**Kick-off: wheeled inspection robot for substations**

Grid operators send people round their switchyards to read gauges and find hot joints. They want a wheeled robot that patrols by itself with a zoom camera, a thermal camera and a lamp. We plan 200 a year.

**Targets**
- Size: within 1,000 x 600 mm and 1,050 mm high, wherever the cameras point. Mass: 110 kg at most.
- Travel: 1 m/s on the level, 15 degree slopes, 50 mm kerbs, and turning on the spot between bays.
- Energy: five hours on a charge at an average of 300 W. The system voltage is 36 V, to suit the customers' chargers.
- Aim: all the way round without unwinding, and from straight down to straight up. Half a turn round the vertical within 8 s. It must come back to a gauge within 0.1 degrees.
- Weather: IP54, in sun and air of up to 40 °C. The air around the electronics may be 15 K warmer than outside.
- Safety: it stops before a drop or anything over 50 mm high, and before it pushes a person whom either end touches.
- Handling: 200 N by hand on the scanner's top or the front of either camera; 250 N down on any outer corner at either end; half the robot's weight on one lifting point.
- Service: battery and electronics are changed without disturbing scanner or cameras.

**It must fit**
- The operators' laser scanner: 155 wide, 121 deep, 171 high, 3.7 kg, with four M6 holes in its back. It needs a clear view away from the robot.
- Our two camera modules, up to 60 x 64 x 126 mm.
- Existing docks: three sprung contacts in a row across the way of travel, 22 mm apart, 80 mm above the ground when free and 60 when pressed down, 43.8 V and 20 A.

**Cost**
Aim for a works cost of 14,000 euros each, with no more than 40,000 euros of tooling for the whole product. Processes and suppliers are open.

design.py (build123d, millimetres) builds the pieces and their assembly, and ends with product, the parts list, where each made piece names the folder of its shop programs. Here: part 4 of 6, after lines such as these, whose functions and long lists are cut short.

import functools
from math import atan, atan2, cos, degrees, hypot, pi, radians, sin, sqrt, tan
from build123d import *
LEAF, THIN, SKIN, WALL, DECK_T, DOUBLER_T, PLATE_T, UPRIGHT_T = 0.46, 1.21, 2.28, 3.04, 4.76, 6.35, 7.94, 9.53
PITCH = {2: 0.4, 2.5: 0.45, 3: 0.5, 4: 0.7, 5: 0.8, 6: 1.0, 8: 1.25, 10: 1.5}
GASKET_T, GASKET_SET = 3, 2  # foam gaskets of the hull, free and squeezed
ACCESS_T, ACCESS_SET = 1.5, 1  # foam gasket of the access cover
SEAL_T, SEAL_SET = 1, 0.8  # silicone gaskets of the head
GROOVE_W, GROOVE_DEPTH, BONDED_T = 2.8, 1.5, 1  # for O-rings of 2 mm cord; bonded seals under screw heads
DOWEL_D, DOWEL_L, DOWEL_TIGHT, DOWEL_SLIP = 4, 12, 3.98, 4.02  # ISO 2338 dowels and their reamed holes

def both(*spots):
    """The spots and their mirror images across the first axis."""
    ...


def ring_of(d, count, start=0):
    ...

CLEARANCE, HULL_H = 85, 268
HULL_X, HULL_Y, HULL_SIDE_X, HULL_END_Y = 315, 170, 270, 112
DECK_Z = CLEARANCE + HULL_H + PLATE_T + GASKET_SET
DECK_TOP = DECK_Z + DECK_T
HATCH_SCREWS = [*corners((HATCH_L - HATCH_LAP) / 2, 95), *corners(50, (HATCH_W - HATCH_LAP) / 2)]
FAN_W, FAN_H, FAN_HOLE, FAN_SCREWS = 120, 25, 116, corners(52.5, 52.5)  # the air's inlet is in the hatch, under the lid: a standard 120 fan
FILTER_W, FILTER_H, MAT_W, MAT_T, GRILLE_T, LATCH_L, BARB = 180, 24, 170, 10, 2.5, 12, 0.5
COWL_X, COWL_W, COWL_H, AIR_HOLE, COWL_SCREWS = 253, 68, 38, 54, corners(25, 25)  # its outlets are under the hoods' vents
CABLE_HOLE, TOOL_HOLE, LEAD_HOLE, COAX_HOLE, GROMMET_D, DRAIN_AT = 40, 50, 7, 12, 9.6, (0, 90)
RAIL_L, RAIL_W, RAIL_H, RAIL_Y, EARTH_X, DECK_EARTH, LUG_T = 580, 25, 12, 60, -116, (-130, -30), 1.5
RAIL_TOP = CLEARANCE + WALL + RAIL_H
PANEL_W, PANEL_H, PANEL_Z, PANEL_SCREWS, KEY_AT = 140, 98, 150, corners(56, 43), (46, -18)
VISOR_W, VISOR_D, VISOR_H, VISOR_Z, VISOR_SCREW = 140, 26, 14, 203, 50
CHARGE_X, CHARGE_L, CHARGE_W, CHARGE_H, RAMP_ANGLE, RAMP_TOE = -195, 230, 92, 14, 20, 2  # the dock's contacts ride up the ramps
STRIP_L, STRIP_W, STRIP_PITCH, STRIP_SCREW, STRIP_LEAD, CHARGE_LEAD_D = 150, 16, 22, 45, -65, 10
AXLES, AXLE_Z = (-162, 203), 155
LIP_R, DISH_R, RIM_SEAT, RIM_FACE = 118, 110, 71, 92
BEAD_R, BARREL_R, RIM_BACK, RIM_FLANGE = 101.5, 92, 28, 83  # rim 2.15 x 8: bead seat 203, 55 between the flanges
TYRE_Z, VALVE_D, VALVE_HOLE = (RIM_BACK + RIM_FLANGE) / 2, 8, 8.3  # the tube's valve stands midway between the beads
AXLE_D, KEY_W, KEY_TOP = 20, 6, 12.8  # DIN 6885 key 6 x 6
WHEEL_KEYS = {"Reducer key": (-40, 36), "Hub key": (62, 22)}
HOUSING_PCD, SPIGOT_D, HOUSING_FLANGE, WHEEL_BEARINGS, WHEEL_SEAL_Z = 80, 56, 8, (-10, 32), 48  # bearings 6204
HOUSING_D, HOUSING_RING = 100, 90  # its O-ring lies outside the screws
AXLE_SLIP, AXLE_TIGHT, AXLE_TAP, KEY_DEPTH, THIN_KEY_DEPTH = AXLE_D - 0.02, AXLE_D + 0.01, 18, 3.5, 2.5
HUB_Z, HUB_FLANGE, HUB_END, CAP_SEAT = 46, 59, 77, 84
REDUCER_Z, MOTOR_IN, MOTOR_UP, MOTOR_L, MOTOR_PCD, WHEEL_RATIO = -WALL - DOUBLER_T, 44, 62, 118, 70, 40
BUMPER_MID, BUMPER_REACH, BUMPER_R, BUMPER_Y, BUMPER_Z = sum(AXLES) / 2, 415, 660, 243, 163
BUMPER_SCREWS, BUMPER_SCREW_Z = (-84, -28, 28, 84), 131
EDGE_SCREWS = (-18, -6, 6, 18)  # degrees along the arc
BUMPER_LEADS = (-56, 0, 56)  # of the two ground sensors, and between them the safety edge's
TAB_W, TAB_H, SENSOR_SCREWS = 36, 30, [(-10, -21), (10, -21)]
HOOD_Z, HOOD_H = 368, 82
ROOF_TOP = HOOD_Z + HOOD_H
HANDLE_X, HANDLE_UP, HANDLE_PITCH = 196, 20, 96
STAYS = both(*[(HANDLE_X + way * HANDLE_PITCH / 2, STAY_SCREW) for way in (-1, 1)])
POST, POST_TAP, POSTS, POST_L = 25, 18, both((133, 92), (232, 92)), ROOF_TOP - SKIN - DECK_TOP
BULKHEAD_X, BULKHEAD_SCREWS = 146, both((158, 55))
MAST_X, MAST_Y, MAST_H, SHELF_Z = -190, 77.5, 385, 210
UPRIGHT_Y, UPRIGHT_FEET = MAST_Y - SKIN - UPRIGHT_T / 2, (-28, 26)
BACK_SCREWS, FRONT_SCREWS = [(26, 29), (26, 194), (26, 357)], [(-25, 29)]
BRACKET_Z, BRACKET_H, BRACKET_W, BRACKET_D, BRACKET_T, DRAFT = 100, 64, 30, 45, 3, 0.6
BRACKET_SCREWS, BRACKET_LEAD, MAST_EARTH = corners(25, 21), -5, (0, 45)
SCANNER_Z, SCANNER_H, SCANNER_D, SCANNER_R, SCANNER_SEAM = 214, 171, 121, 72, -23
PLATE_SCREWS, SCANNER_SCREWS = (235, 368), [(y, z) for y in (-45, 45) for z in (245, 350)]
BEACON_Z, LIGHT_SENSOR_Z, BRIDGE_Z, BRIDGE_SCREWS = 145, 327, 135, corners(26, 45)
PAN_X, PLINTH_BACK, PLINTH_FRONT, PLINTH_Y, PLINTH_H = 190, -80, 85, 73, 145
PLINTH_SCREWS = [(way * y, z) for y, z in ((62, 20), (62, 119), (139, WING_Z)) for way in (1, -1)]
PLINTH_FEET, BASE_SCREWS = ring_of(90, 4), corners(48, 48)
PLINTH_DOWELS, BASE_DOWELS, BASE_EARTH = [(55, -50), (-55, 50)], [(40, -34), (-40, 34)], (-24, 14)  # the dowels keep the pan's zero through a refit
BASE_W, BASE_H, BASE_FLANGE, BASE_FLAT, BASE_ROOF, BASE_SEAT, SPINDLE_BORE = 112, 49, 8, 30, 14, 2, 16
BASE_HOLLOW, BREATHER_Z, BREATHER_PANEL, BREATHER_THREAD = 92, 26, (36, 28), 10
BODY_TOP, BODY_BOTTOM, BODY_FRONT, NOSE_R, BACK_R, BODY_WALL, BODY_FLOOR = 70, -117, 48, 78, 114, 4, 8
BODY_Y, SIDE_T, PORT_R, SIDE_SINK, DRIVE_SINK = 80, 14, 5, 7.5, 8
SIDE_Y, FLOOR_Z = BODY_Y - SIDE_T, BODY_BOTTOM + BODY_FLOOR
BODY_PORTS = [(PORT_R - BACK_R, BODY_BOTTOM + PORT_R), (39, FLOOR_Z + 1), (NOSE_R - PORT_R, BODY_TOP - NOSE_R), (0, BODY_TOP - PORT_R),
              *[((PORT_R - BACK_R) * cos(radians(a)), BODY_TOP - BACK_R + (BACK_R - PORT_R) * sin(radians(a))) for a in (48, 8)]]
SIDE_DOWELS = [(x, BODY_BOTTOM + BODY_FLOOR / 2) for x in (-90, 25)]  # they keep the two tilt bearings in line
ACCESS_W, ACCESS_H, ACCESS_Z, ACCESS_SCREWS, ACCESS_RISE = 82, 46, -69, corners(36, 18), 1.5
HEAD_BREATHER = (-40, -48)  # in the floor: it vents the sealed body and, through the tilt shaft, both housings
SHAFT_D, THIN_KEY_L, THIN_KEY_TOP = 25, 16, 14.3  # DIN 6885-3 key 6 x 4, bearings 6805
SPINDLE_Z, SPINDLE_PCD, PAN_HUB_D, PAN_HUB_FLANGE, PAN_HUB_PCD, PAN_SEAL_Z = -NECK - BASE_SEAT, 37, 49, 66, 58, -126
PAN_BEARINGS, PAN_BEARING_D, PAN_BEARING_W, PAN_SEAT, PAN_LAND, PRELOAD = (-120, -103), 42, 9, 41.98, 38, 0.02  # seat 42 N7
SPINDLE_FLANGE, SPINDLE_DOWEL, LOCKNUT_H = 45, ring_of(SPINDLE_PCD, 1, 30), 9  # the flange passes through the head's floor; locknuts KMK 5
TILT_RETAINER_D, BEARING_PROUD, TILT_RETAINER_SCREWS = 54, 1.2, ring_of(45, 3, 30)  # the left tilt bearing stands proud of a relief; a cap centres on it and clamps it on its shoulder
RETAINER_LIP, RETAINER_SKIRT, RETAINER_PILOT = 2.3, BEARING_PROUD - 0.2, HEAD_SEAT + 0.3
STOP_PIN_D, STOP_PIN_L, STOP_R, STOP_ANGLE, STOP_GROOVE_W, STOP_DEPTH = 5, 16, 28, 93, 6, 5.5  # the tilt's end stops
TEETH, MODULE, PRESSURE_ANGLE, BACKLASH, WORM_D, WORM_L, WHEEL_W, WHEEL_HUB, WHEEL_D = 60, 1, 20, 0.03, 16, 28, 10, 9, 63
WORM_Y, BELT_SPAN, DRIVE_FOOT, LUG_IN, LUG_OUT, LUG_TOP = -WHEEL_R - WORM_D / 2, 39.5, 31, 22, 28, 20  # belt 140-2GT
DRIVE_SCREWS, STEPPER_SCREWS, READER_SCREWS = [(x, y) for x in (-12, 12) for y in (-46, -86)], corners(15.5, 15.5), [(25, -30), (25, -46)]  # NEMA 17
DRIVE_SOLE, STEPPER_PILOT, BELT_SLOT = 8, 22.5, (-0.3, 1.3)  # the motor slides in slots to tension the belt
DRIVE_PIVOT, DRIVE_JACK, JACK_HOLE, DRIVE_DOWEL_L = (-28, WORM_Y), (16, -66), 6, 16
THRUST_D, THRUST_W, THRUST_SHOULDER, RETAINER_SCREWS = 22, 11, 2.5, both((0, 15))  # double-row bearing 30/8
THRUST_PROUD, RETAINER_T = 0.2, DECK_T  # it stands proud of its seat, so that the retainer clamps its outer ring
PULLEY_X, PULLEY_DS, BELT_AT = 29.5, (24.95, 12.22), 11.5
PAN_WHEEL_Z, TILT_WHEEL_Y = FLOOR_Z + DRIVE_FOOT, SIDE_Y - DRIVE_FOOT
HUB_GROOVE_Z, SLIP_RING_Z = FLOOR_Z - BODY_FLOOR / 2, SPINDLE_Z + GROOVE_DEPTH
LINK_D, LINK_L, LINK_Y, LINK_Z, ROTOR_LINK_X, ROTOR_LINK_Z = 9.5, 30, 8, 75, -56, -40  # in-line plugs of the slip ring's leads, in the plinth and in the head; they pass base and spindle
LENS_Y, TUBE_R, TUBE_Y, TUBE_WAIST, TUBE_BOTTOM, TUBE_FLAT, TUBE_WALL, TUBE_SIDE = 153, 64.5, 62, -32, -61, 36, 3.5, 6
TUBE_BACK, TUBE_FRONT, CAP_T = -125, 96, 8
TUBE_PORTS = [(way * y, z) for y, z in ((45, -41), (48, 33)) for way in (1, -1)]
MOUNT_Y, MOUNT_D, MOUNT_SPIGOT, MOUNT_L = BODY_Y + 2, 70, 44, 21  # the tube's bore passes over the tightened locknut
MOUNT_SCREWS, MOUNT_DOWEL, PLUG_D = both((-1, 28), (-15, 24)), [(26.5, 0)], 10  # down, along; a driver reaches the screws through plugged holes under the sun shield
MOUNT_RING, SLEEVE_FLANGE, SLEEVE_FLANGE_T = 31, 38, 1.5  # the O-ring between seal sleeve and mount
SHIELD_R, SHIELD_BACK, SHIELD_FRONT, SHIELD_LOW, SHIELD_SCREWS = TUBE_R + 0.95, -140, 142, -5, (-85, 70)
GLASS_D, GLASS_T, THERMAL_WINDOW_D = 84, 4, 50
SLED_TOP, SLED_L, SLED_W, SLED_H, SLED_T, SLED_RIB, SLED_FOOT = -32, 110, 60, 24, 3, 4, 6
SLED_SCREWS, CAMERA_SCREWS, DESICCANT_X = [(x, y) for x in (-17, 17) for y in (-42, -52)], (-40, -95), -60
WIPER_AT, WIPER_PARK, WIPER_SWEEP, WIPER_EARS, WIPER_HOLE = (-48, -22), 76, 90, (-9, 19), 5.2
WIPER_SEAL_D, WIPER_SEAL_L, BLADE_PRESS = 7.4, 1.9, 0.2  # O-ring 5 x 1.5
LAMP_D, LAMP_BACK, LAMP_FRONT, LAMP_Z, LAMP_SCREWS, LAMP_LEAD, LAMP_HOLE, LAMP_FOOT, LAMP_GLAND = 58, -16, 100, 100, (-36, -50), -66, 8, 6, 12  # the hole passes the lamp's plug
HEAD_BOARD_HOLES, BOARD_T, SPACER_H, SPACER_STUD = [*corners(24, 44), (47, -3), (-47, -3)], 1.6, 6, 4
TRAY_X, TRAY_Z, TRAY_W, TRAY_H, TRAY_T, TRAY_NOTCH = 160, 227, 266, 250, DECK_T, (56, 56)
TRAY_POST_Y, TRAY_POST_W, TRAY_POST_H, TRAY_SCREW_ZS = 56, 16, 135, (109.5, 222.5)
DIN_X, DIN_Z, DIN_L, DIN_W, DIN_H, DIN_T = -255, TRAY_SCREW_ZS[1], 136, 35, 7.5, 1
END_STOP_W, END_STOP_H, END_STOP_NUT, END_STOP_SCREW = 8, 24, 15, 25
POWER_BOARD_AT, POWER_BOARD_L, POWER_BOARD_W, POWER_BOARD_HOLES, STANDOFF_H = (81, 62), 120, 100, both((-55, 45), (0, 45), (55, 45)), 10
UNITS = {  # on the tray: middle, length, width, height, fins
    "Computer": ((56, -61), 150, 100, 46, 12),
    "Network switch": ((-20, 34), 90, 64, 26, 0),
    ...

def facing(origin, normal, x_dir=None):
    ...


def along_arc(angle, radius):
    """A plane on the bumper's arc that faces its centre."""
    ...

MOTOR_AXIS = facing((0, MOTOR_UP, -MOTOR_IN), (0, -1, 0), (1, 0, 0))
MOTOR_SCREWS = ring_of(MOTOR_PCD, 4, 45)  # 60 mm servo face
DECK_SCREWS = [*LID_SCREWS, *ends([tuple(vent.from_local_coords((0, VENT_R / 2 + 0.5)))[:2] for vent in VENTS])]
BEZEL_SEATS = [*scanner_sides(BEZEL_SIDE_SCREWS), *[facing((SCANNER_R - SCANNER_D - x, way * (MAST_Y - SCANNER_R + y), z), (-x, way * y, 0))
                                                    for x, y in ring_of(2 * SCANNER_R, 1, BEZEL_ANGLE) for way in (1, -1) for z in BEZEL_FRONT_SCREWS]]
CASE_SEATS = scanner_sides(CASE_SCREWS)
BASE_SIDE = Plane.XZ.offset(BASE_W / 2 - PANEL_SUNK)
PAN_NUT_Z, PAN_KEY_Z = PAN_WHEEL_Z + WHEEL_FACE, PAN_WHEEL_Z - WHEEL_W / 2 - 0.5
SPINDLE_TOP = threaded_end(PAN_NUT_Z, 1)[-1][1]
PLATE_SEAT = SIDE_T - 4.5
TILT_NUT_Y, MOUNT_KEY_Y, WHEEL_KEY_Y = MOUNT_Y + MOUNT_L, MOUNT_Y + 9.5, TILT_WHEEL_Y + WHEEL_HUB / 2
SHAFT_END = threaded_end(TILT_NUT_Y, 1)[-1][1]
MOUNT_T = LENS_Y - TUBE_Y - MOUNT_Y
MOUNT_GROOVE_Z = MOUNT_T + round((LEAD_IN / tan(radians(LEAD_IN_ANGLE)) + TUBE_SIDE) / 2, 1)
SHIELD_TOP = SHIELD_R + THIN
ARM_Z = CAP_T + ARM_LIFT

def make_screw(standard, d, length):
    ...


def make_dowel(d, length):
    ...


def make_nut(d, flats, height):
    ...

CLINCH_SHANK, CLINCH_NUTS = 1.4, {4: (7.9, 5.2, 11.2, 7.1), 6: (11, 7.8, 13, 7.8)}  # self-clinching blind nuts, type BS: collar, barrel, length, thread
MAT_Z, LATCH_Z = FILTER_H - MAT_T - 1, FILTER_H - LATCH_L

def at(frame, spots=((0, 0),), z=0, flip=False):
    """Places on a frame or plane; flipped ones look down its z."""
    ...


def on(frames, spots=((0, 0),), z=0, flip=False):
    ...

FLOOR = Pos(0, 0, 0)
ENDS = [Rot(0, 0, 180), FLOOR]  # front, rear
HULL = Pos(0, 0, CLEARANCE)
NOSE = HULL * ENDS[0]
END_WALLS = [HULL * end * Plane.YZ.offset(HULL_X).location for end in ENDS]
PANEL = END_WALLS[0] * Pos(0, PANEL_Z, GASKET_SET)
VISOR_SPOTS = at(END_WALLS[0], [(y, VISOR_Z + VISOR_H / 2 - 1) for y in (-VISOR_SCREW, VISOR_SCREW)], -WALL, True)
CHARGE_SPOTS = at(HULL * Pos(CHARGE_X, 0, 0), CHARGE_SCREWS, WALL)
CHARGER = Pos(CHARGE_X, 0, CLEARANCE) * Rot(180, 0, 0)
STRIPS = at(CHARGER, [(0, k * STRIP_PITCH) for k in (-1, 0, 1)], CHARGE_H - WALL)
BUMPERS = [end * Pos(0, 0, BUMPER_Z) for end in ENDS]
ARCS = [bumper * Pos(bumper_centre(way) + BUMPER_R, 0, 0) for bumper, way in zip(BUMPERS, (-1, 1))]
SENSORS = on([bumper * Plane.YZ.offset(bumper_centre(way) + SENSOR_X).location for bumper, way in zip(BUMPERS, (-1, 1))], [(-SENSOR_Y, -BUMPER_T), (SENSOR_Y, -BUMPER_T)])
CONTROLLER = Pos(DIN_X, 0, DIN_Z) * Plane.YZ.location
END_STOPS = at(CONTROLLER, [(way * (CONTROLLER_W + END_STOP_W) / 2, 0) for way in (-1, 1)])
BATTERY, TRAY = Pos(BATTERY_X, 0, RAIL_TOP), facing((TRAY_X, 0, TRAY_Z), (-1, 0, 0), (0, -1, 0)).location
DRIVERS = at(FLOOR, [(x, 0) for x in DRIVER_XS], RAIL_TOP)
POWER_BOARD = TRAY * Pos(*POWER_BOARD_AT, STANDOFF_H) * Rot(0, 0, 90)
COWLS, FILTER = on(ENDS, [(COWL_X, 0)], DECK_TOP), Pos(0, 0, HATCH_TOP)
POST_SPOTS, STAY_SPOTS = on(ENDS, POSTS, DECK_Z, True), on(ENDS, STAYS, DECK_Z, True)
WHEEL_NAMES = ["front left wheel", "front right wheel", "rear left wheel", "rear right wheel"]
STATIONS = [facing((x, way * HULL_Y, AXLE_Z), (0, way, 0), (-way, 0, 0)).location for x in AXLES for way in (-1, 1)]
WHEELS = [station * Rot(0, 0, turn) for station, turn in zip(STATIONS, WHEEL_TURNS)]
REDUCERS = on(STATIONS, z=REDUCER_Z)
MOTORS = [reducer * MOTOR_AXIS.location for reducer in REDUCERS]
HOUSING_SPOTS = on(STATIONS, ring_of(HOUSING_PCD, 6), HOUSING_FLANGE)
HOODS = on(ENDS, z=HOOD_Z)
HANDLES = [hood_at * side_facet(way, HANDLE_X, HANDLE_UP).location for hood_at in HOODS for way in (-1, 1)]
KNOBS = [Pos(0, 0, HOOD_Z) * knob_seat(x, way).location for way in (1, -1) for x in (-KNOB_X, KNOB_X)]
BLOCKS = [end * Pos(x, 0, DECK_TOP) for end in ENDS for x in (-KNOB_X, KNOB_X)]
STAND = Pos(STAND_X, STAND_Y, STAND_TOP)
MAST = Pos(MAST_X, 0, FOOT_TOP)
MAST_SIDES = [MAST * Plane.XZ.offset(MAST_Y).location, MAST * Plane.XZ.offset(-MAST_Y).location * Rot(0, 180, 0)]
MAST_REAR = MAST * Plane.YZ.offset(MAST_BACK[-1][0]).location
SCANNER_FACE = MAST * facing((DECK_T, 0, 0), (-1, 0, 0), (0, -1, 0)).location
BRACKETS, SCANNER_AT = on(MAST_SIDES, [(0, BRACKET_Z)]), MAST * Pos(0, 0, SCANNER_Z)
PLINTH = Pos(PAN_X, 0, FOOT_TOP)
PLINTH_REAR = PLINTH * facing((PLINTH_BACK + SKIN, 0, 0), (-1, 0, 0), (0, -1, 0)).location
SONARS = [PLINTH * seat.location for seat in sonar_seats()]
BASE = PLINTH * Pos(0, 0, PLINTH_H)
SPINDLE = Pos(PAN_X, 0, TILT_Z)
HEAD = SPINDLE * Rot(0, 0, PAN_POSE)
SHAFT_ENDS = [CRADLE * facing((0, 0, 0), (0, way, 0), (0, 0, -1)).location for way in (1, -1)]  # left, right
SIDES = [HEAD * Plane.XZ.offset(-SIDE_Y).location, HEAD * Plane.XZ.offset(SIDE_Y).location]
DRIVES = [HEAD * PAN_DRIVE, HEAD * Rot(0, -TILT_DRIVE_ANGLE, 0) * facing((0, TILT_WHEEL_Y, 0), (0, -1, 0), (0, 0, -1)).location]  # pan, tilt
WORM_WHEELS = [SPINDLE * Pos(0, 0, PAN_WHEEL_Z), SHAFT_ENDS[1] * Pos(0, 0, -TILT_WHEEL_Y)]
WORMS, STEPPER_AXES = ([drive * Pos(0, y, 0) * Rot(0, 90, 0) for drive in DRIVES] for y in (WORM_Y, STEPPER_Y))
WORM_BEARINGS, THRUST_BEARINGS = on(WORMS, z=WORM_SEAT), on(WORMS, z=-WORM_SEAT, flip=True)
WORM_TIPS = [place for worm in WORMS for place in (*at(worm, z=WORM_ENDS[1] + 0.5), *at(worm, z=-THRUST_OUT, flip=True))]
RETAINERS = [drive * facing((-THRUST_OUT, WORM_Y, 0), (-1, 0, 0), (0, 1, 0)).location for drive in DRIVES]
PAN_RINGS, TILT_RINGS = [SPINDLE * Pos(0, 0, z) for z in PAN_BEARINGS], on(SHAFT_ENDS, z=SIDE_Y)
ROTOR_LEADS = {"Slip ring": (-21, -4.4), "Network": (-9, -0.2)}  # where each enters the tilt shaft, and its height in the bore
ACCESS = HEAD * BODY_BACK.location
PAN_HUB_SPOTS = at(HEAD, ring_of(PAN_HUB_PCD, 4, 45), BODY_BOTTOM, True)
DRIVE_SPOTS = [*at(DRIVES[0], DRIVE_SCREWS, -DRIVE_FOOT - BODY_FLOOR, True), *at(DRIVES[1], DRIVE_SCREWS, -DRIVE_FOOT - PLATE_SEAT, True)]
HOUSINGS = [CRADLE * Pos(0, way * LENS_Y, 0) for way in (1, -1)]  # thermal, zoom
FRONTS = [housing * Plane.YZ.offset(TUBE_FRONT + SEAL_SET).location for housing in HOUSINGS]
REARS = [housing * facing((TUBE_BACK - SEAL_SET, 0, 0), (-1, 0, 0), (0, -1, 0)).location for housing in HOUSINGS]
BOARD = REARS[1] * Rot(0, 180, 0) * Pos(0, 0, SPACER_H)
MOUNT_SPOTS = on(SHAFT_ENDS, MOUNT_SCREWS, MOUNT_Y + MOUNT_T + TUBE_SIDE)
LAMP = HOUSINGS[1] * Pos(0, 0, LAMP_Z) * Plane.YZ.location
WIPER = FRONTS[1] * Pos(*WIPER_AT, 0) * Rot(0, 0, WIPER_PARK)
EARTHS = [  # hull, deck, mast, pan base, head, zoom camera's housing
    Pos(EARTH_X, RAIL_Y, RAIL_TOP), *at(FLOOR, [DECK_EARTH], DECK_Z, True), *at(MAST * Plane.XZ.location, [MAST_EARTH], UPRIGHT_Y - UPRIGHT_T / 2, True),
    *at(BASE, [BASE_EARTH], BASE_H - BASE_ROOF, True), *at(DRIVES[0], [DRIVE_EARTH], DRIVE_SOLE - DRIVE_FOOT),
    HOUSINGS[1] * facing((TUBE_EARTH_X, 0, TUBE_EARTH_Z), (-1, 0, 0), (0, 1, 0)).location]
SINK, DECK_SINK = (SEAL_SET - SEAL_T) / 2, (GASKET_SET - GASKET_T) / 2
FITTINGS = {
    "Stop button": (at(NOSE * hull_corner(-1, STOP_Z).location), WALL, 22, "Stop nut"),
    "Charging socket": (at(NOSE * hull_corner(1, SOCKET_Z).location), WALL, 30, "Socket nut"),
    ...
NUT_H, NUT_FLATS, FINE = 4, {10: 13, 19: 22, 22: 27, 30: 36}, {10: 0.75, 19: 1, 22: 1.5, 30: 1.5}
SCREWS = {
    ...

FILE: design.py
    "Scanner plate screw": ("ISO10642", 4, 12, at(SCANNER_FACE, [(way * UPRIGHT_Y, z) for z in PLATE_SCREWS for way in (1, -1)], DECK_T)),
    "Scanner screw": ("ISO4762", 6, 12, at(SCANNER_FACE, SCANNER_SCREWS, 0, True)),

    "Bezel screw": ("ISO7380", 3, 6, on([SCANNER_AT * seat.location for seat in BEZEL_SEATS], z=-1)),
    "Case screw": ("ISO7380", 3, 6, on([SCANNER_AT * seat.location for seat in CASE_SEATS], z=-1)),
    "Mast screw": ("ISO7380", 4, 10, [place for side, way in zip(MAST_SIDES, (1, -1)) for place in at(side, [(way * x, z) for x, z in (*BACK_SCREWS, *FRONT_SCREWS)])]),
    "Bracket screw": ("ISO7380", 4, 12, on(BRACKETS, BRACKET_SCREWS, BRACKET_T)),
    "Bridge screw": ("ISO7380", 4, 8, at(MAST_REAR * Pos(0, BRIDGE_Z, 0), BRIDGE_SCREWS, -SKIN, True)),
    "Plinth screw": ("ISO4762", 6, 14, at(PLINTH, PLINTH_FEET, DOUBLER_T)),
    "Plinth back screw": ("ISO7380", 4, 8, at(PLINTH_REAR, PLINTH_SCREWS, SKIN)),
    "Base screw": ("ISO4762", 6, 14, at(BASE, BASE_SCREWS, BASE_FLANGE)),
    "Spindle screw": ("ISO4762", 4, 20, at(BASE, ring_of(SPINDLE_PCD, 6), BASE_H - BASE_ROOF, True)),
    "Pan hub screw": ("ISO7380", 4, 16, on(PAN_HUB_SPOTS, z=BONDED_T)),
    "Drive screw": ("ISO7380", 4, 16, on(DRIVE_SPOTS, z=BONDED_T)),
    "Stepper screw": ("ISO4762", 3, 10, on(STEPPER_AXES, STEPPER_SCREWS, LUG_OUT)),
    "Reader screw": ("ISO4762", 3, 10, on(DRIVES, READER_SCREWS, LUG_TOP + 4)),
    "Retainer screw": ("ISO7380", 3, 10, on(RETAINERS, RETAINER_SCREWS, RETAINER_T)),
    "Tilt retainer screw": ("ISO7380", 3, 8, at(SIDES[0], TILT_RETAINER_SCREWS, RETAINER_LIP)),
    "Jack screw": ("ISO4026", 4, 10, on([drive * Plane.YZ.location for drive in DRIVES], [(DRIVE_JACK[1], DRIVE_SOLE / 2 - DRIVE_FOOT)], LUG_OUT)),
    "Worm screw": ("ISO7380", 4, 8, on(WORM_TIPS, z=1)),
    "Set screw": ("ISO4026", 3, 4, [axis * Pos(flat + 4, 0, PULLEY_X + 4) * Rot(0, 90, 0) for pair in zip(WORMS, STEPPER_AXES) for axis, flat in zip(pair, (3.5, 2))]),
    "Side screw": ("ISO4762", 4, 20, [*at(SIDES[0], BODY_PORTS, -PLATE_SEAT, True), *at(SIDES[1], BODY_PORTS, PLATE_SEAT)]),
    "Head board screw": ("ISO7380", 3, 6, at(BOARD, HEAD_BOARD_HOLES, BOARD_T)),
    "Access screw": ("ISO7380", 3, 6, at(ACCESS, ACCESS_SCREWS, ACCESS_SET + THIN)),
    "Mount screw": ("ISO4762", 4, 16, on(MOUNT_SPOTS, z=BONDED_T)),
    "Mount plug": ("ISO4026", PLUG_D, 6, on(SHAFT_ENDS, MOUNT_SCREWS, LENS_Y + TUBE_Y - 0.5)),  # set in thread sealant
    "Front cap screw": ("ISO10642", 4, 16, on(FRONTS, TUBE_PORTS, CAP_T)),
    "Rear cap screw": ("ISO10642", 4, 16, on(REARS, TUBE_PORTS, CAP_T)),
    "Sled screw": ("ISO4762", 3, 10, on(FRONTS, SLED_SCREWS, -SLED_FOOT, True)),
    "Camera screw": ("ISO7380", 3, 8, on([front * Plane.XZ.location for front in FRONTS], [(0, z) for z in CAMERA_SCREWS], SLED_T - SLED_TOP)),
    "Shield screw": ("ISO7380", 4, 8, on(HOUSINGS, [(x, 0) for x in SHIELD_SCREWS], SHIELD_TOP)),
    "Lamp screw": ("ISO7380", 4, 16, at(HOUSINGS[1], [(x, 0) for x in LAMP_SCREWS], SHIELD_TOP + LAMP_FOOT)),
    "Servo screw": ("ISO4762", 2, 6, at(FRONTS[1] * Pos(*WIPER_AT, 0), [(0, y) for y in WIPER_EARS], -2, True)),
    "Wiper screw": ("ISO7380", 2.5, 6, at(WIPER, z=ARM_Z + LEAF)),
}

# Dowels: diameter, length, places
DOWELS = {
    "Plinth dowel": (DOWEL_D, DOWEL_L, at(PLINTH, PLINTH_DOWELS, -DOWEL_L / 2)),
    "Base dowel": (DOWEL_D, DOWEL_L, at(BASE, BASE_DOWELS, -DOWEL_L / 2)),
    "Spindle dowel": (DOWEL_D, DOWEL_L, at(SPINDLE, SPINDLE_DOWEL, SPINDLE_Z + DOWEL_L / 2, True)),
    "Side dowel": (DOWEL_D, DOWEL_L, [*at(SIDES[0], SIDE_DOWELS, SEAL_SET + DOWEL_L / 2, True), *at(SIDES[1], SIDE_DOWELS, -SEAL_SET - DOWEL_L / 2)]),
    "Drive dowel": (DOWEL_D, DRIVE_DOWEL_L, on(DRIVES, [DRIVE_PIVOT, DRIVE_JACK], DRIVE_SOLE - DRIVE_FOOT, True)),
    "Mount dowel": (DOWEL_D, DOWEL_L, on(SHAFT_ENDS, MOUNT_DOWEL, MOUNT_Y + MOUNT_T + TUBE_SIDE, True)),
    "Stop pin": (STOP_PIN_D, STOP_PIN_L, at(SHAFT_ENDS[0], [(-STOP_R, 0)], MOUNT_Y + MOUNT_T, True)),
}

PLACES = {
    **{name: row[3] for name, row in SCREWS.items()},
    **{name: row[0] for name, row in FITTINGS.items()},
    **{nut: on(places, z=-wall, flip=True) for places, wall, thread, nut in FITTINGS.values()},
    **{name: row[2] for name, row in DOWELS.items()},
    **{name: at(TRAY, [row[0]], TRAY_T) for name, row in UNITS.items()},
    "Hull pan": [HULL], "Hull nose": [NOSE], "Hull tail": [HULL], "Hull rim": at(HULL, z=HULL_H), "Floor rail": at(HULL, both((0, RAIL_Y)), WALL),
    "Clinch nut": on(END_WALLS, [(y, BUMPER_SCREW_Z - CLEARANCE) for y in BUMPER_SCREWS], -WALL, True),
    "Side doubler": [facing((BUMPER_MID, way * (HULL_Y + REDUCER_Z), AXLE_Z), (0, way, 0), (1, 0, 0)).location for way in (-1, 1)],
    "Panel nut": at(PANEL, PANEL_SCREWS, -GASKET_SET - WALL, True), "Earth lug": EARTHS,
    "Tray post": at(FLOOR, both((TRAY_X, TRAY_POST_Y), (DIN_X - RAIL_H, RAIL_Y)), RAIL_TOP), "Drain valve": at(HULL, [DRAIN_AT]), "Air cowl": COWLS,
    "Filter frame": [FILTER], "Filter mat": at(FILTER, z=MAT_Z), "Filter grille": at(FILTER, z=FILTER_H), "Fan": at(FILTER, z=-WALL - FAN_H),
    "DIN rail": [CONTROLLER], "Safety controller": [CONTROLLER], "End stop": END_STOPS,
    "Lead grommet": at(HULL, [(CHARGE_X + STRIP_LEAD, k * STRIP_PITCH) for k in (-1, 0, 1)], WALL, True), "Bumper grommet": on(END_WALLS, [(y, BUMPER_SCREW_Z - CLEARANCE) for y in BUMPER_LEADS], -WALL),
    "Hull screw seal": [*CHARGE_SPOTS, *VISOR_SPOTS], "Housing screw seal": HOUSING_SPOTS, "Hub screw seal": PAN_HUB_SPOTS, "Drive screw seal": DRIVE_SPOTS,
    "Post screw seal": POST_SPOTS, "Stay screw seal": STAY_SPOTS, "Mount screw seal": MOUNT_SPOTS,
    "Panel stop": at(PANEL, PANEL_SCREWS, -GASKET_SET), "Deck stop": at(FLOOR, DECK_SCREWS, DECK_Z - GASKET_SET), "Hatch stop": at(FLOOR, HATCH_SCREWS, DECK_TOP),
    "Access stop": at(ACCESS, ACCESS_SCREWS), "Side stop": [*at(SIDES[0], BODY_PORTS, SEAL_SET, True), *at(SIDES[1], BODY_PORTS, -SEAL_SET)],
    "Cap stop": on([FRONTS[0], REARS[0], FRONTS[1], REARS[1]], TUBE_PORTS, -SEAL_SET),
    "Charging block": [CHARGER], "Charging strip": STRIPS,
    "Panel gasket": at(PANEL, z=DECK_SINK - GASKET_SET), "Service panel": [PANEL], "Rain visor": [NOSE * Pos(HULL_X, 0, VISOR_Z)],
    "Front bumper": BUMPERS[:1], "Rear bumper": BUMPERS[1:], "Bumper rail": ARCS, "Safety edge": ARCS, "Sensor tab": SENSORS, "Ground sensor": SENSORS,
    "Servo driver": DRIVERS, "Battery": [BATTERY], "Tray": [TRAY], "Standoff": at(POWER_BOARD, POWER_BOARD_HOLES, -STANDOFF_H), "Power board": [POWER_BOARD],
    "Bearing housing": STATIONS, "Housing O-ring": on(STATIONS, z=GROOVE_DEPTH / 2), "Wheel seal": on(STATIONS, z=WHEEL_SEAL_Z),
    "Wheel bearing outer": [station * Pos(0, 0, z) for station in STATIONS for z in WHEEL_BEARINGS],
    "Wheel bearing inner": [station * Pos(0, 0, z) for station in STATIONS for z in WHEEL_BEARINGS],
    "Axle": WHEELS, "Bearing spacer": on(WHEELS, z=WHEEL_BEARINGS[0] + 14), "Wheel hub": WHEELS, "End washer": on(WHEELS, z=HUB_END),
    **{name: on(WHEELS, [(AXLE_D / 2 - KEY_DEPTH, 0)], middle) for name, (middle, length) in WHEEL_KEYS.items()},
    "Rim": WHEELS, "Tyre": on(WHEELS, z=TYRE_Z), "Rim ring": on(WHEELS, z=RIM_BACK - WALL), "Hub cap": on(WHEELS, z=RIM_FACE - 2),
    "Reducer": REDUCERS, "Reducer output": on(WHEELS, z=REDUCER_Z), "Reducer input": MOTORS, "Wheel motor": MOTORS, "Wheel rotor": MOTORS,
    "Deck gasket": at(FLOOR, z=DECK_Z - GASKET_SET + DECK_SINK), "Deck": at(FLOOR, z=DECK_Z), "Mast entry": [Pos(MAST_X, 0, DECK_Z)], "Plinth entry": [Pos(PAN_X, 0, DECK_Z)],
    "Hatch gasket": at(FLOOR, z=DECK_TOP + DECK_SINK), "Hatch": at(FLOOR, z=DECK_TOP + GASKET_SET),
    "Post": on(ENDS, POSTS, DECK_TOP), "Bulkhead": on(ENDS, [(BULKHEAD_X, 0)], DECK_TOP), "Knob block": BLOCKS, "Lid": at(FLOOR, z=HOOD_Z), "Star knob": KNOBS,
    "Front hood": HOODS[:1], "Rear hood": HOODS[1:], "Hood roof": on(ENDS, z=ROOF_TOP - SKIN), "Handle": HANDLES, "Aerial stand": [STAND],
    "Handle stay": [end * Pos(x, 0, DECK_TOP) * Rot(0, 0, 180 * (y < 0)) for end in ENDS for x, y in STAYS],
    "Mast foot": at(ENDS[0], z=ROOF_TOP), "Plinth foot": at(ENDS[1], z=ROOF_TOP),
    "Mast upright": at(MAST, both((0, UPRIGHT_Y))), "Scanner plate": [SCANNER_FACE], "Scanner": [SCANNER_AT], "Scanner window": [SCANNER_AT],
    "Mast back": [MAST], "Mast cap": at(MAST, z=MAST_H), "Mast front": [MAST], "Mast shelf": at(MAST, z=SHELF_Z),
    "Coax bush": [MAST * Pos(BRACKET_LEAD, way * (UPRIGHT_Y - UPRIGHT_T / 2), BRACKET_Z - 10) * Rot(-90 * way, 0, 0) for way in (1, -1)],
    "Aerial bracket": BRACKETS, "Radio bridge": at(MAST_REAR, [(0, BRIDGE_Z)]),
    "Plinth floor": [PLINTH], "Plinth top": at(PLINTH, z=PLINTH_H - DOUBLER_T), "Plinth side": [PLINTH * Plane.XZ.offset(y).location for y in (PLINTH_Y - SKIN, -PLINTH_Y)],
    "Plinth frame": at(PLINTH_REAR, z=-DOUBLER_T), "Plinth back": [PLINTH_REAR], "Plinth front": [PLINTH], "Left wing": [PLINTH], "Right wing": [PLINTH],
    "Sonar sleeve": SONARS, "Sonar": SONARS,
    "Base link": at(PLINTH, both((0, LINK_Y)), LINK_Z), "Head link": [HEAD * Pos(ROTOR_LINK_X, y, ROTOR_LINK_Z) * Rot(0, 90, 0) for y, z in ROTOR_LEADS.values()],
    "Breather": [*at(BASE * BASE_SIDE.location, [(0, BREATHER_Z)]), *at(HEAD, [HEAD_BREATHER], BODY_BOTTOM, True)],
    "Pan base": [BASE], "Pan spindle": [SPINDLE], "Slip ring": at(SPINDLE, z=SLIP_RING_Z), "Slip ring rotor": at(SPINDLE, z=SLIP_RING_Z + 4.1),
    "Slip ring O-ring": at(SPINDLE, z=SPINDLE_Z + GROOVE_DEPTH / 2), "Hub O-ring": at(HEAD, z=HUB_GROOVE_Z),
    "Sleeve O-ring": on(SHAFT_ENDS, z=MOUNT_Y + GROOVE_DEPTH / 2), "Mount O-ring": on(SHAFT_ENDS, z=MOUNT_Y + MOUNT_GROOVE_Z),
    "Wiper O-ring": at(FRONTS[1], [WIPER_AT], WIPER_SEAL_L / 2), "Desiccant": on(HOUSINGS, [(DESICCANT_X, 0)], TUBE_BOTTOM + TUBE_WALL),
    "Pan hub": [HEAD], "Pan spacer": at(PAN_RINGS[0], z=PAN_BEARING_W), "Thrust ring": at(PAN_RINGS[1], z=PAN_BEARING_W), "Pan bearing outer": PAN_RINGS, "Pan bearing inner": PAN_RINGS,
    "Pan seal": at(SPINDLE, z=PAN_SEAL_Z + 5, flip=True), "Tilt bearing outer": TILT_RINGS, "Tilt bearing inner": TILT_RINGS, "Tilt seal": on(SHAFT_ENDS, z=BODY_Y - 5),
    "Thin key": [frame * Pos(SHAFT_D / 2 - THIN_KEY_DEPTH, 0, z) for frame, z in ((SPINDLE, PAN_KEY_Z), (SHAFT_ENDS[0], WHEEL_KEY_Y), (SHAFT_ENDS[0], MOUNT_KEY_Y), (SHAFT_ENDS[1], MOUNT_KEY_Y))],
    "Locknut": [*at(SPINDLE, z=PAN_NUT_Z), *on(SHAFT_ENDS, z=TILT_NUT_Y)],
    "Worm wheel": WORM_WHEELS, "Encoder ring": on(WORM_WHEELS, z=WHEEL_W / 2), "Encoder reader": DRIVES,
    "Worm bracket": DRIVES, "Worm": WORMS, "Worm bearing outer": WORM_BEARINGS, "Worm bearing inner": WORM_BEARINGS, "Worm washer": WORM_TIPS,
    "Thrust bearing outer": THRUST_BEARINGS, "Thrust bearing inner": THRUST_BEARINGS, "Bearing retainer": RETAINERS, "Tilt retainer": SIDES[:1], "Wave spring": at(SHAFT_ENDS[1], z=SIDE_Y + 7),
    "Stepper": on(STEPPER_AXES, z=LUG_IN), "Stepper rotor": on(STEPPER_AXES, z=LUG_IN), "Worm pulley": on(WORMS, z=PULLEY_X), "Motor pulley": on(STEPPER_AXES, z=PULLEY_X),
    "Belt": on(WORMS, z=PULLEY_X + BELT_AT),
    "Head shell": [HEAD], "Side gasket": [SIDES[0] * Pos(0, 0, SINK), SIDES[1] * Pos(0, 0, SINK - SEAL_SET)], "Left side plate": SIDES[:1], "Right side plate": SIDES[1:],
    "Board spacer": at(BOARD, HEAD_BOARD_HOLES, -SPACER_H), "Head board": [BOARD], "Access gasket": at(ACCESS, z=(ACCESS_SET - ACCESS_T) / 2), "Access cover": at(ACCESS, z=ACCESS_SET),
    "Tilt shaft": SHAFT_ENDS[:1], "Shaft bush": SHAFT_ENDS[:1], "Wheel spacer": at(SHAFT_ENDS[0], z=TILT_WHEEL_Y + WHEEL_W / 2 + WHEEL_HUB), "Seal sleeve": on(SHAFT_ENDS, z=MOUNT_Y, flip=True), "Camera mount": on(SHAFT_ENDS, z=MOUNT_Y),
    "Thermal tube": HOUSINGS[:1], "Zoom tube": HOUSINGS[1:], "Cap gasket": on([*FRONTS, *REARS], z=SINK - SEAL_SET), "Rear cap": REARS, "Thermal cap": FRONTS[:1], "Zoom cap": FRONTS[1:],
    "Thermal bezel": at(FRONTS[0], z=CAP_T - GLASS_T), "Thermal window": at(FRONTS[0], z=CAP_T - GLASS_T), "Zoom window": at(FRONTS[1], z=CAP_T - GLASS_T),
    "Camera sled": FRONTS, "Thermal camera": FRONTS[:1], "Zoom camera": FRONTS[1:], "Thermal shield": HOUSINGS[:1], "Zoom shield": HOUSINGS[1:],
    "Shield washer": [*on(HOUSINGS, [(x, 0) for x in SHIELD_SCREWS], TUBE_R), *at(HOUSINGS[1], [(x, 0) for x in LAMP_SCREWS], TUBE_R)],
    "Lamp bush": at(HOUSINGS[1], [(LAMP_LEAD, 0)], TUBE_R - 8), "Lamp": [LAMP], "Lamp lens": at(LAMP, z=LAMP_FRONT - 6),
    "Wiper servo": at(FRONTS[1], [WIPER_AT]), "Wiper shaft": [WIPER], "Wiper arm": at(WIPER, z=ARM_Z), "Wiper blade": at(WIPER, z=CAP_T),
}


def copies(name, piece):
    return [place * piece for place in PLACES[name]]


def screws(name):
    return copies(name, make_screw(*SCREWS[name][:3]))


def dowels(name):
    return copies(name, make_dowel(*DOWELS[name][:2]))


def panel_nuts(fitting):
    places, wall, thread, nut = FITTINGS[fitting]
    return copies(nut, make_nut(thread, NUT_FLATS[thread], NUT_H))


# ======== What the pieces are
BLACK, BLUE, WHITE, BRIGHT, STEEL = "black paint", "#6f94cc paint", "#ecebe2 paint", "aluminium", "stainless steel"
SHEET, BAR, PROFILE = "aluminium 5052-H32", "aluminium 6061-T6", "aluminium 6063-T6"
MADE = [
    (SHEET, BLACK, "Hull pan, Hull nose, Hull tail, Hull rim, Deck, Hatch, Service panel, Front bumper, Rear bumper, Bumper rail, Sensor tab, Bulkhead, Mast back, Mast cap, Mast front, Mast shelf, Scanner plate"),
    (SHEET, BLUE, "Front hood, Rear hood, Hood roof, Lid"),
    (SHEET, WHITE, "Plinth floor, Plinth top, Plinth side, Plinth frame, Plinth back, Plinth front, Left wing, Right wing, Thermal shield, Zoom shield"),
    (SHEET, BRIGHT, "Tray, Rim ring, Bearing retainer"),
    (BAR, BLACK, "Floor rail, Tray post, Knob block"),
    (BAR, BRIGHT, "Side doubler, Mast foot, Plinth foot, Mast upright, Handle stay, Bearing housing, Hub cap, Worm bracket, Camera sled"),
    (BAR, WHITE, "Pan base, Left side plate, Right side plate, Camera mount, Rear cap, Thermal cap, Zoom cap, Access cover"),
    (BAR, "black anodised", "Pan hub, Thermal bezel"),
    (PROFILE, BRIGHT, "Post"),
    (PROFILE, WHITE, "Head shell, Thermal tube, Zoom tube"),
    ("aluminium A356", "#d4d6d8 paint", "Rim"),
    ("steel C45", "zinc steel", "Axle, Wheel hub, Bearing spacer, End washer"),
    ("steel C45", "steel", "Worm"),
    ("stainless steel 303", STEEL, "Pan spindle, Tilt shaft, Pan spacer, Thrust ring, Wheel spacer, Seal sleeve"),
    ("stainless spring steel 301", "blackened steel", "Wiper arm"),
    ("copper", "nickel", "Charging strip"),
    ("acetal (POM)", "black plastic", "Charging block"),
    ("PA12", "black plastic", "Rain visor, Aerial stand"),
    ("ASA", "black plastic", "Aerial bracket"),
    ("foam", "black rubber", "Deck gasket, Hatch gasket, Panel gasket, Access gasket"),  # closed-cell EPDM
    ("silicone", "#d8d8d0 plastic", "Side gasket, Cap gasket"),
    ("FR4", "green plastic", "Power board, Head board"),
    (BAR, BRIGHT, "Tilt retainer"),
]


def threads(d, spots, start, end, plane=Plane.XY, male=False, pitch=None):
    return [{"male": male, "d": d, "pitch": pitch or PITCH[d], "from": tuple(plane.from_local_coords((u, v, start))), "to": tuple(plane.from_local_coords((u, v, end)))} for u, v in spots]


def bought(name, finish, material, grams=None, threads=None):
    return {"bought": name, "finish": finish, "material": material, **({"grams": grams} if grams else {}), **({"threads": threads} if threads else {})}


AXIS = [(0, 0)]
DARK, GREY, RUBBER = "black plastic", "dark grey paint", "black rubber"
REDUCER = "right-angle planetary reducer 40:1, hollow shaft 20, 40 N m"
WHEEL_MOTOR = "servo motor 36 V 200 W 3000 rpm 0.64 N m, 60 mm face, with 24 V spring brake 0.8 N m and encoder"
STEPPER = "stepper motor NEMA 17, 24 V drive, 1.2 A 0.4 N m"
SERVO = "wiper gear servo 5 V 2 W, 0.35 N m at stall"
SCANNER = "laser scanner LMS511 type, 24 V 22 W, IP67"
SLIP_RING = "capsule slip ring 15.5, 18 ways 2 A, for two Ethernet links"
LAMP_UNIT = "LED spot lamp 24 V 6 W, IP67"
ENCODER = "absolute magnetic ring encoder 54, 5 V, SSI"
FITTING_UNITS = {
    "Stop button": ("emergency stop button 22 mm, 2 NC, IP65", "red plastic", "PA6", 60),
    "Charging socket": ("charging socket 30 mm, 60 V 20 A, with two further poles for the tow pendant, with cap, IP67", "#55565a plastic", "PA6", 70),
    "Key switch": ("key switch 19 mm, off, run and tow, 48 V 2 A, IP65", STEEL, "stainless steel 304", 40),
    "Beacon": ("green LED indicator 22 mm, 24 V 1 W, IP65", "#1fd67a plastic", "PC", 35),
    "Light sensor": ("daylight sensor M10, 24 V, IP67", "white plastic", "PC", 8),
    "Microphone": ("weatherproof microphone M10, 5 V", DARK, "PA6", 8),
    "Aerial": ("whip aerial 5.8 GHz, M10 base", STEEL, "stainless steel 304", 40),
    "Short aerial": ("whip aerial 2.4 GHz, M10 base", STEEL, "stainless steel 304", 25),
}
TRAY_UNITS = {
    "Computer": ("fanless industrial computer 24 V 35 W", GREY, 1100),
    "Network switch": ("Ethernet switch, 5 ports, one with PoE, 24 V 3 W", GREY, 200),
    "Inertial unit": ("inertial measurement unit 5 V 1 W", "orange plastic", 45),
    "Remote receiver": ("remote control receiver 5 V 1 W", DARK, 35),
    "Converter": ("DC converter 36 V to 24 V 10 A", BRIGHT, 280),
    "Contactor": ("DC contactor 48 V 100 A, coil 24 V", DARK, 300),
    "Main fuse": ("two-way fuse block 58 V with fuses of 60 A and 15 A", DARK, 60),
}
PIECES = {
    **{name: {"folder": name.lower().replace(" ", "_"), "material": material, "finish": finish} for material, finish, names in MADE for name in names.split(", ")},
    **{name: {"bought": f"{standard} {'' if standard == 'TAPPING' else 'M'}{d}x{length}", "finish": "blackened steel" if name in ("Panel screw", "Plinth back screw") else STEEL, "material": "stainless steel 304"}
       for name, (standard, d, length, places) in SCREWS.items()},
    **{name: bought(unit, finish, material, grams, threads(FITTINGS[name][2], AXIS, 0, -12, male=True, pitch=FINE[FITTINGS[name][2]])) for name, (unit, finish, material, grams) in FITTING_UNITS.items()},
    **{nut: bought(f"panel nut M{d}x{FINE[d]}", "nickel", "brass C360", None, threads(d, AXIS, 0, NUT_H, pitch=FINE[d])) for places, wall, d, nut in FITTINGS.values()},

    **{name: bought(unit, finish, "PA6 V0" if "plastic" in finish else BAR, grams) for name, (unit, finish, grams) in TRAY_UNITS.items()},
    **{name: bought(f"self-clinching blind nut M{d}, closed end", STEEL, "stainless steel 304", None, threads(d, AXIS, -CLINCH_SHANK, CLINCH_NUTS[d][3] - CLINCH_SHANK)) for name, d in (("Clinch nut", 6), ("Panel nut", 4))},
    **{name: {"bought": f"ISO2338 {d}x{length}", "finish": STEEL, "material": "stainless steel 303"} for name, (d, length, places) in DOWELS.items()},
    "Standoff": {"bought": f"STANDOFF M3x{STANDOFF_H}"},
    **{f"{name} O-ring": {"bought": f"ORING {size}", "material": "rubber NBR"} for name, size in (
        ("Housing", f"{HOUSING_RING}x2"), ("Slip ring", "18x2"), ("Hub", "45x2"), ("Sleeve", f"{MOUNT_RING}x2"), ("Mount", "40x2"), ("Wiper", "5x1.5"))},
    # Steel rings with a nitrile lip, drawn plain
    **{f"{name} screw seal": bought(f"bonded seal {size} x 1", STEEL, "stainless steel 304") for name, size in (
        ("Hull", "M4 7"), ("Hub", "M4 7"), ("Drive", "M4 7"), ("Mount", "M4 7"), ("Stay", "M5 9"), ("Post", "M6 11"), ("Housing", "M6 11"))},
    **{f"{name} stop": bought(f"spacer ring {size}", STEEL, "stainless steel 304") for name, size in (
        ("Deck", "5.3 x 10 x 2"), ("Hatch", "4.3 x 8 x 2"), ("Panel", "4.3 x 8 x 2"), ("Access", "3.2 x 6 x 1"), ("Side", "4.2 x 6 x 0.8"), ("Cap", "4.2 x 6 x 0.8"))},
    "Earth lug": bought("toothed ring lug M4", "nickel", "phosphor bronze"),
    "Desiccant": bought("self-adhesive desiccant pack 10 g", "white plastic", "PET", 11),
    "Shield washer": {"bought": "NYLON M4"},
    **{f"Wheel bearing {ring}": {"bought": "BEARING 6204"} for ring in ("outer", "inner")},
    **{f"Tilt bearing {ring}": {"bought": "BEARING 6805"} for ring in ("outer", "inner")},
    **{f"Pan bearing {ring}": bought("angular contact ball bearing 7905 A5, 25 x 42 x 9, greased", "steel", "bearing steel 100Cr6") for ring in ("outer", "inner")},
    **{f"Worm bearing {ring}": bought("flanged ball bearing F698 8 x 19 x 6", "steel", "bearing steel 100Cr6") for ring in ("outer", "inner")},
    **{f"Thrust bearing {ring}": bought("double-row angular contact ball bearing 30/8, 8 x 22 x 11", "steel", "bearing steel 100Cr6") for ring in ("outer", "inner")},
    "Wave spring": bought("wave spring washer for a 37 mm bearing, 2 high when free, 45 N at 0.8", "steel", "spring steel") | {"flexible": True},
    "Worm wheel": bought("throated worm wheel, module 1, 60 teeth, right hand, for a worm of 16, bore 25 H7 with keyway", "bronze", "phosphor bronze"),
    "Drain valve": bought("duckbill drain valve 7", RUBBER, "rubber EPDM"),
    "Air cowl": bought("outlet vent 60 with rain hood, insect screen and foot gasket, IP55", DARK, "ASA", 45, threads(4, COWL_SCREWS, 0, 10)),
    "Filter frame": bought("inlet filter frame 180 x 180 for a 120 fan, with foot gasket", DARK, "ABS", None, threads(4, FAN_SCREWS, 0, 10)),
    "Filter grille": bought("snap-on grille for an inlet filter 180 x 180", DARK, "ABS"),
    "Filter mat": bought("filter mat G3, open-cell foam, 171 x 171 x 10", "grey rubber", "foam", 9),
    "Fan": bought("axial fan 120 x 25, 24 V 7 W, 190 m3/h, 100 Pa, with finger guard", DARK, "PBT-GF30", 220),
    "Breather": bought("pressure-equalising vent M10 with seal, IP67", "white plastic", "PA6", 4, threads(BREATHER_THREAD, AXIS, 0, -8, male=True)),
    "DIN rail": bought("slotted DIN rail TH35-7.5, 136 long", "zinc steel", "galvanised steel DX51D"),
    "End stop": bought("screw-clamped end stop 8 for DIN rail, with a threaded steel insert", "grey plastic", "PA6", 12, threads(3, AXIS, END_STOP_NUT, DIN_H)),
    "Safety controller": bought("modular safety controller for DIN rail, 90 x 101 x 120, 24 V 8 W, 20 inputs, speed and direction monitor for 4 encoders, 8 safe outputs, 4 contacts 6 A, RS-485",
                                "yellow plastic", "PC V0", 560),
    "Ground sensor": bought("time-of-flight area sensor, 8 x 8 zones over 60 x 60 degrees, 2 m, 24 V 1 W, two safe outputs, IP67", DARK, "PBT-GF30", 35, threads(3, SENSOR_SCREWS, 0, 6)),
    **{f"{name} link": bought(f"keyed in-line plug and socket M8, 8 poles, for a {d} mm lead", DARK, "PA6", 6) for name, d in (("Base", 5), ("Head", 4))},
    "Shaft bush": bought("oblong cable bush for a slot 14 x 36", RUBBER, "rubber EPDM"),
    "Wheel seal": bought("lip seal 30 x 47 x 7", RUBBER, "rubber NBR"),
    "Pan seal": bought("lip seal 28 x 42 x 5", RUBBER, "rubber NBR"),
    "Tilt seal": bought("lip seal 28 x 37 x 5", RUBBER, "rubber NBR"),
    "Lead grommet": bought("cable grommet 7, grips a 4 mm lead", RUBBER, "rubber EPDM"),
    "Bumper grommet": bought("sleeved cable grommet 7, grips a 4 mm lead", RUBBER, "rubber EPDM"),
    "Coax bush": bought("cable bush 12 x 12, bore 10", RUBBER, "rubber EPDM"),
    "Lamp bush": bought("slit sealing bush 8 x 10 for a 2.5 cable with its plug on", RUBBER, "rubber EPDM"),
    **{f"{name} entry": bought("split cable entry 40 for leads with plugs, IP65", RUBBER, "rubber EPDM") for name in ("Mast", "Plinth")},
    **{name: bought(f"parallel key DIN 6885 A 6 x 6 x {length}", "steel", "steel C45") for name, (middle, length) in WHEEL_KEYS.items()},
    "Thin key": bought(f"parallel key DIN 6885-3 A 6 x 4 x {THIN_KEY_L}", "steel", "steel C45"),
    "Locknut": bought("slotted nut with locking insert KMK 5, M25x1.5", "steel", "steel C45", None, threads(SHAFT_D, AXIS, 0, LOCKNUT_H, pitch=1.5)),
    "Worm washer": bought("plain washer 4.3 x 11 x 1", STEEL, "stainless steel 304"),
    "Board spacer": bought("hexagon spacer M3 x 6, male and female", "brass", "brass C360", None, [*threads(3, AXIS, 0, -SPACER_STUD, male=True), *threads(3, AXIS, SPACER_H, 1)]),
    "Tyre": bought("pneumatic tyre 75/70-8, 310 x 72, with inner tube, 1.4 bar", "#262628 rubber", "rubber NR", 1200),
    "Safety edge": bought("pressure-sensitive safety edge 26 x 19 on its carrier, 24 V", "#34353a rubber", "rubber EPDM", 260,
                          [t for angle in EDGE_SCREWS for t in threads(4, AXIS, 0, -8, along_arc(angle, BUMPER_R))]),
    "Handle": bought("bow handle 96 mm, M5", "aluminium", PROFILE, None, threads(5, [(-HANDLE_PITCH / 2, 0), (HANDLE_PITCH / 2, 0)], 0, 8)),
    "Star knob": bought("star knob 36 with self-locking stud M6 x 14", DARK, "PA6-GF30", 22, threads(6, AXIS, 0, -14, male=True)),
    "Reducer": bought(REDUCER, GREY, "aluminium A380", 1300, [*threads(6, ring_of(HOUSING_PCD, 6), 0, -12), *threads(4, MOTOR_SCREWS, 0, 10, MOTOR_AXIS)]),
    "Reducer output": bought(REDUCER, "steel", "alloy steel 42CrMo4", 220),
    "Reducer input": bought(REDUCER, "steel", "alloy steel 42CrMo4", 85),
    "Wheel motor": bought(WHEEL_MOTOR, BLACK, BAR, 1200),
    "Wheel rotor": bought(WHEEL_MOTOR, "steel", "steel C45", 110),
    "Servo driver": bought("two-channel servo driver 24 to 60 V, 2 x 10 A, 2 x 25 A peak, with safe torque off, an enable for each direction and encoder outputs", GREY, BAR, 550),
    "Battery": bought("LiFePO4 battery 36 V 50 Ah, 60 A, in flame-retardant box with two handles, protection board, thermistors and a charging port fused at 25 A", "#23406e plastic", "PC-ABS V0", 16500),
    "Scanner": bought(SCANNER, "#dcdcd6 paint", "aluminium A380", 3100,
                      [*threads(6, [(y, z - SCANNER_Z) for y, z in SCANNER_SCREWS], 0, -10, Plane.YZ), *[t for seat in CASE_SEATS for t in threads(3, AXIS, -1, -8, seat)]]),
    "Scanner window": bought(SCANNER, "#101018 plastic", "PC", 600, [t for seat in BEZEL_SEATS for t in threads(3, AXIS, -1, -8, seat)]),
    "Radio bridge": bought("outdoor wireless bridge 5.8 GHz, 24 V 8 W, IP66", DARK, "ASA", 380, threads(4, BRIDGE_SCREWS, 0, 8)),
    "Sonar": bought("ultrasonic sensor 40 kHz, 12 V, IP67", "#f0ecd8 paint", BAR, 9),
    "Sonar sleeve": bought("mounting sleeve for ultrasonic sensor", "#5c6066 rubber", "rubber EPDM"),
    "Slip ring": bought(SLIP_RING, DARK, "PBT-GF30", 16),
    "Slip ring rotor": bought(SLIP_RING, DARK, "PBT-GF30", 6),
    "Stepper": bought(STEPPER, BLACK, "electrical steel M400-50A", 270, threads(3, STEPPER_SCREWS, 0, -5)),
    "Stepper rotor": bought(STEPPER, "steel", "stainless steel 303", 9),
    "Worm pulley": bought("timing pulley 2GT, 40 teeth, bore 8", BRIGHT, BAR, None, threads(3, [(0, 4)], 8, 4, Plane.YZ)),
    "Motor pulley": bought("timing pulley 2GT, 20 teeth, bore 5", BRIGHT, BAR, None, threads(3, [(0, 4)], 8, 2.5, Plane.YZ)),
    "Belt": bought("timing belt 140-2GT-6", RUBBER, "rubber CR"),
    "Encoder ring": bought("magnetic code ring 54 x 42", "dark grey plastic", "stainless steel 430", 14),
    "Encoder reader": bought(ENCODER, DARK, "PBT-GF30", 8),
    "Zoom window": bought("coated window glass 82 x 4", "#14161c glass", "glass", 53),
    "Thermal window": bought("coated germanium window 50 x 2.5", "#3c3f4a glass", "glass", 26),
    "Zoom camera": bought("zoom camera module 1080p 30x, 12 V 5 W", BLACK, BAR, 380, threads(3, [(0, z) for z in CAMERA_SCREWS], -SLED_TOP, -SLED_TOP - 6, Plane.XZ)),
    "Thermal camera": bought("thermal camera module 640 x 480, 12 V 4 W", BLACK, BAR, 420, threads(3, [(0, z) for z in CAMERA_SCREWS], -SLED_TOP, -SLED_TOP - 6, Plane.XZ)),
    "Lamp": bought(LAMP_UNIT, "#c9cbd0 paint", BAR, 230),
    "Lamp lens": bought(LAMP_UNIT, "#3a3d44 glass", "PC", 10),
    "Wiper servo": bought(SERVO, DARK, "PA6-GF30", 16),
    "Wiper shaft": bought(SERVO, STEEL, "stainless steel 303", 4, threads(2.5, AXIS, ARM_Z + LEAF - 0.05, ARM_Z - 7)),
    "Wiper blade": bought("wiper blade 60 with rocking saddle clip", RUBBER, "rubber EPDM"),
}
PIECES["Wiper arm"]["flexible"] = True
PIECES["Pan spindle"]["threads"] = threads(SHAFT_D, AXIS, PAN_NUT_Z - 0.5, SPINDLE_TOP, male=True, pitch=1.5)
PIECES["Tilt shaft"]["threads"] = [t for way in (1, -1) for t in threads(SHAFT_D, AXIS, way * (TILT_NUT_Y - 0.5), way * SHAFT_END, male=True, pitch=1.5)]


# ======== Names of copies, and steps of assembly
def all_of(*pieces):
    return [f"{piece}-{k + 1}" for piece in pieces for k in range(len(PLACES[piece]))]


def share(k, count, *pieces):
    """The copies that belong to the k-th of count like units."""
    return [name for piece in pieces for i, name in enumerate(all_of(piece)) if i * count // len(PLACES[piece]) == k]


def point(frame, x=0, y=0, z=0):
    return [round(v, 3) for v in (frame * Pos(x, y, z)).position]


def along(frame, x=0, y=0, z=1):
    return [round(v, 6) for v in (frame * Pos(x, y, z)).position - frame.position]


def place_of(name):
    piece, _, number = name.rpartition("-")
    return PLACES[piece][int(number) - 1]


def step(names, frame, *moves):
    """The moves lead from the place outward, in the frame's axes."""
    if len(moves) > 1:
        return {"put": names, "path": [along(frame, *move) for move in moves]}
    length = Vector(moves[0]).length
    return {"put": names, "from": along(frame, *(Vector(moves[0]) / length)), "travel": length}


def put(names, *moves):
    """Steps for copies that come by the same moves, each in its own axes; those that come the same way go in together."""
    steps = {}
    for name in all_of(*names.split(", ")) if isinstance(names, str) else names:
        new = step([], place_of(name), *(moves or [(0, 0, 40)]))
        steps.setdefault((name.rpartition("-")[0], str(new)), new)["put"].append(name)
    return list(steps.values())


def unit(names, *moves):
    """The parts of one bought unit."""
    return [step(names, place_of(names[0]), *(moves or [(0, 0, 40)]))]


def group(name, steps, frame=FLOOR, *moves):
    return [{"group": name, "steps": steps}, step([f"@{name}"], frame, *moves)]


def fitting(name, k=0, count=1, nut_moves=((0, 0, 45),)):
    return [*put(share(k, count, name), (0, 0, 50)), *put(share(k, count, FITTINGS[name][3]), *nut_moves)]


UP, DOWN = (0, 0, 40), (0, 0, -40)


def wheel_drive_steps(k):
    mine = lambda *pieces: share(k, 4, *pieces)
    outer, inner = mine("Wheel bearing outer"), mine("Wheel bearing inner")
    return [
        *group(f"drive {k + 1}", [*unit(mine("Reducer", "Reducer output", "Reducer input")), *unit(mine("Wheel motor", "Wheel rotor"), DOWN), *put(mine("Motor screw"), (0, 0, 120))],
               STATIONS[k], (0, 0, -16), (0, 270, 0)),
        *group(f"bearing unit {k + 1}", [
            *put(mine("Bearing housing")), *unit([outer[0], inner[0]], DOWN), *put(mine("Bearing spacer"), (0, 0, 60)), *unit([outer[1], inner[1]]), *put(mine("Axle"), (0, 0, -100)),
            *put(mine("Reducer key"), (20, 0, 0)), *put(mine("Hub key"), (5, 0, 0), UP), *put(mine("Wheel seal")), *put(mine("Housing O-ring"), (0, 0, -70))], STATIONS[k], (0, 0, 80)),
        *put(mine("Housing screw seal", "Housing screw")), *put(mine("Wheel hub", "End washer", "Axle screw")),
    ]


def wheel_steps(k):
    mine = lambda *pieces: share(k, 4, *pieces)
    return [*group(WHEEL_NAMES[k], [*put(mine("Rim")), *put(mine("Tyre", "Rim ring"), (0, 0, -80)), *put(mine("Ring screw"))], STATIONS[k], (0, 0, 80)), *put(mine("Wheel screw", "Hub cap"))]
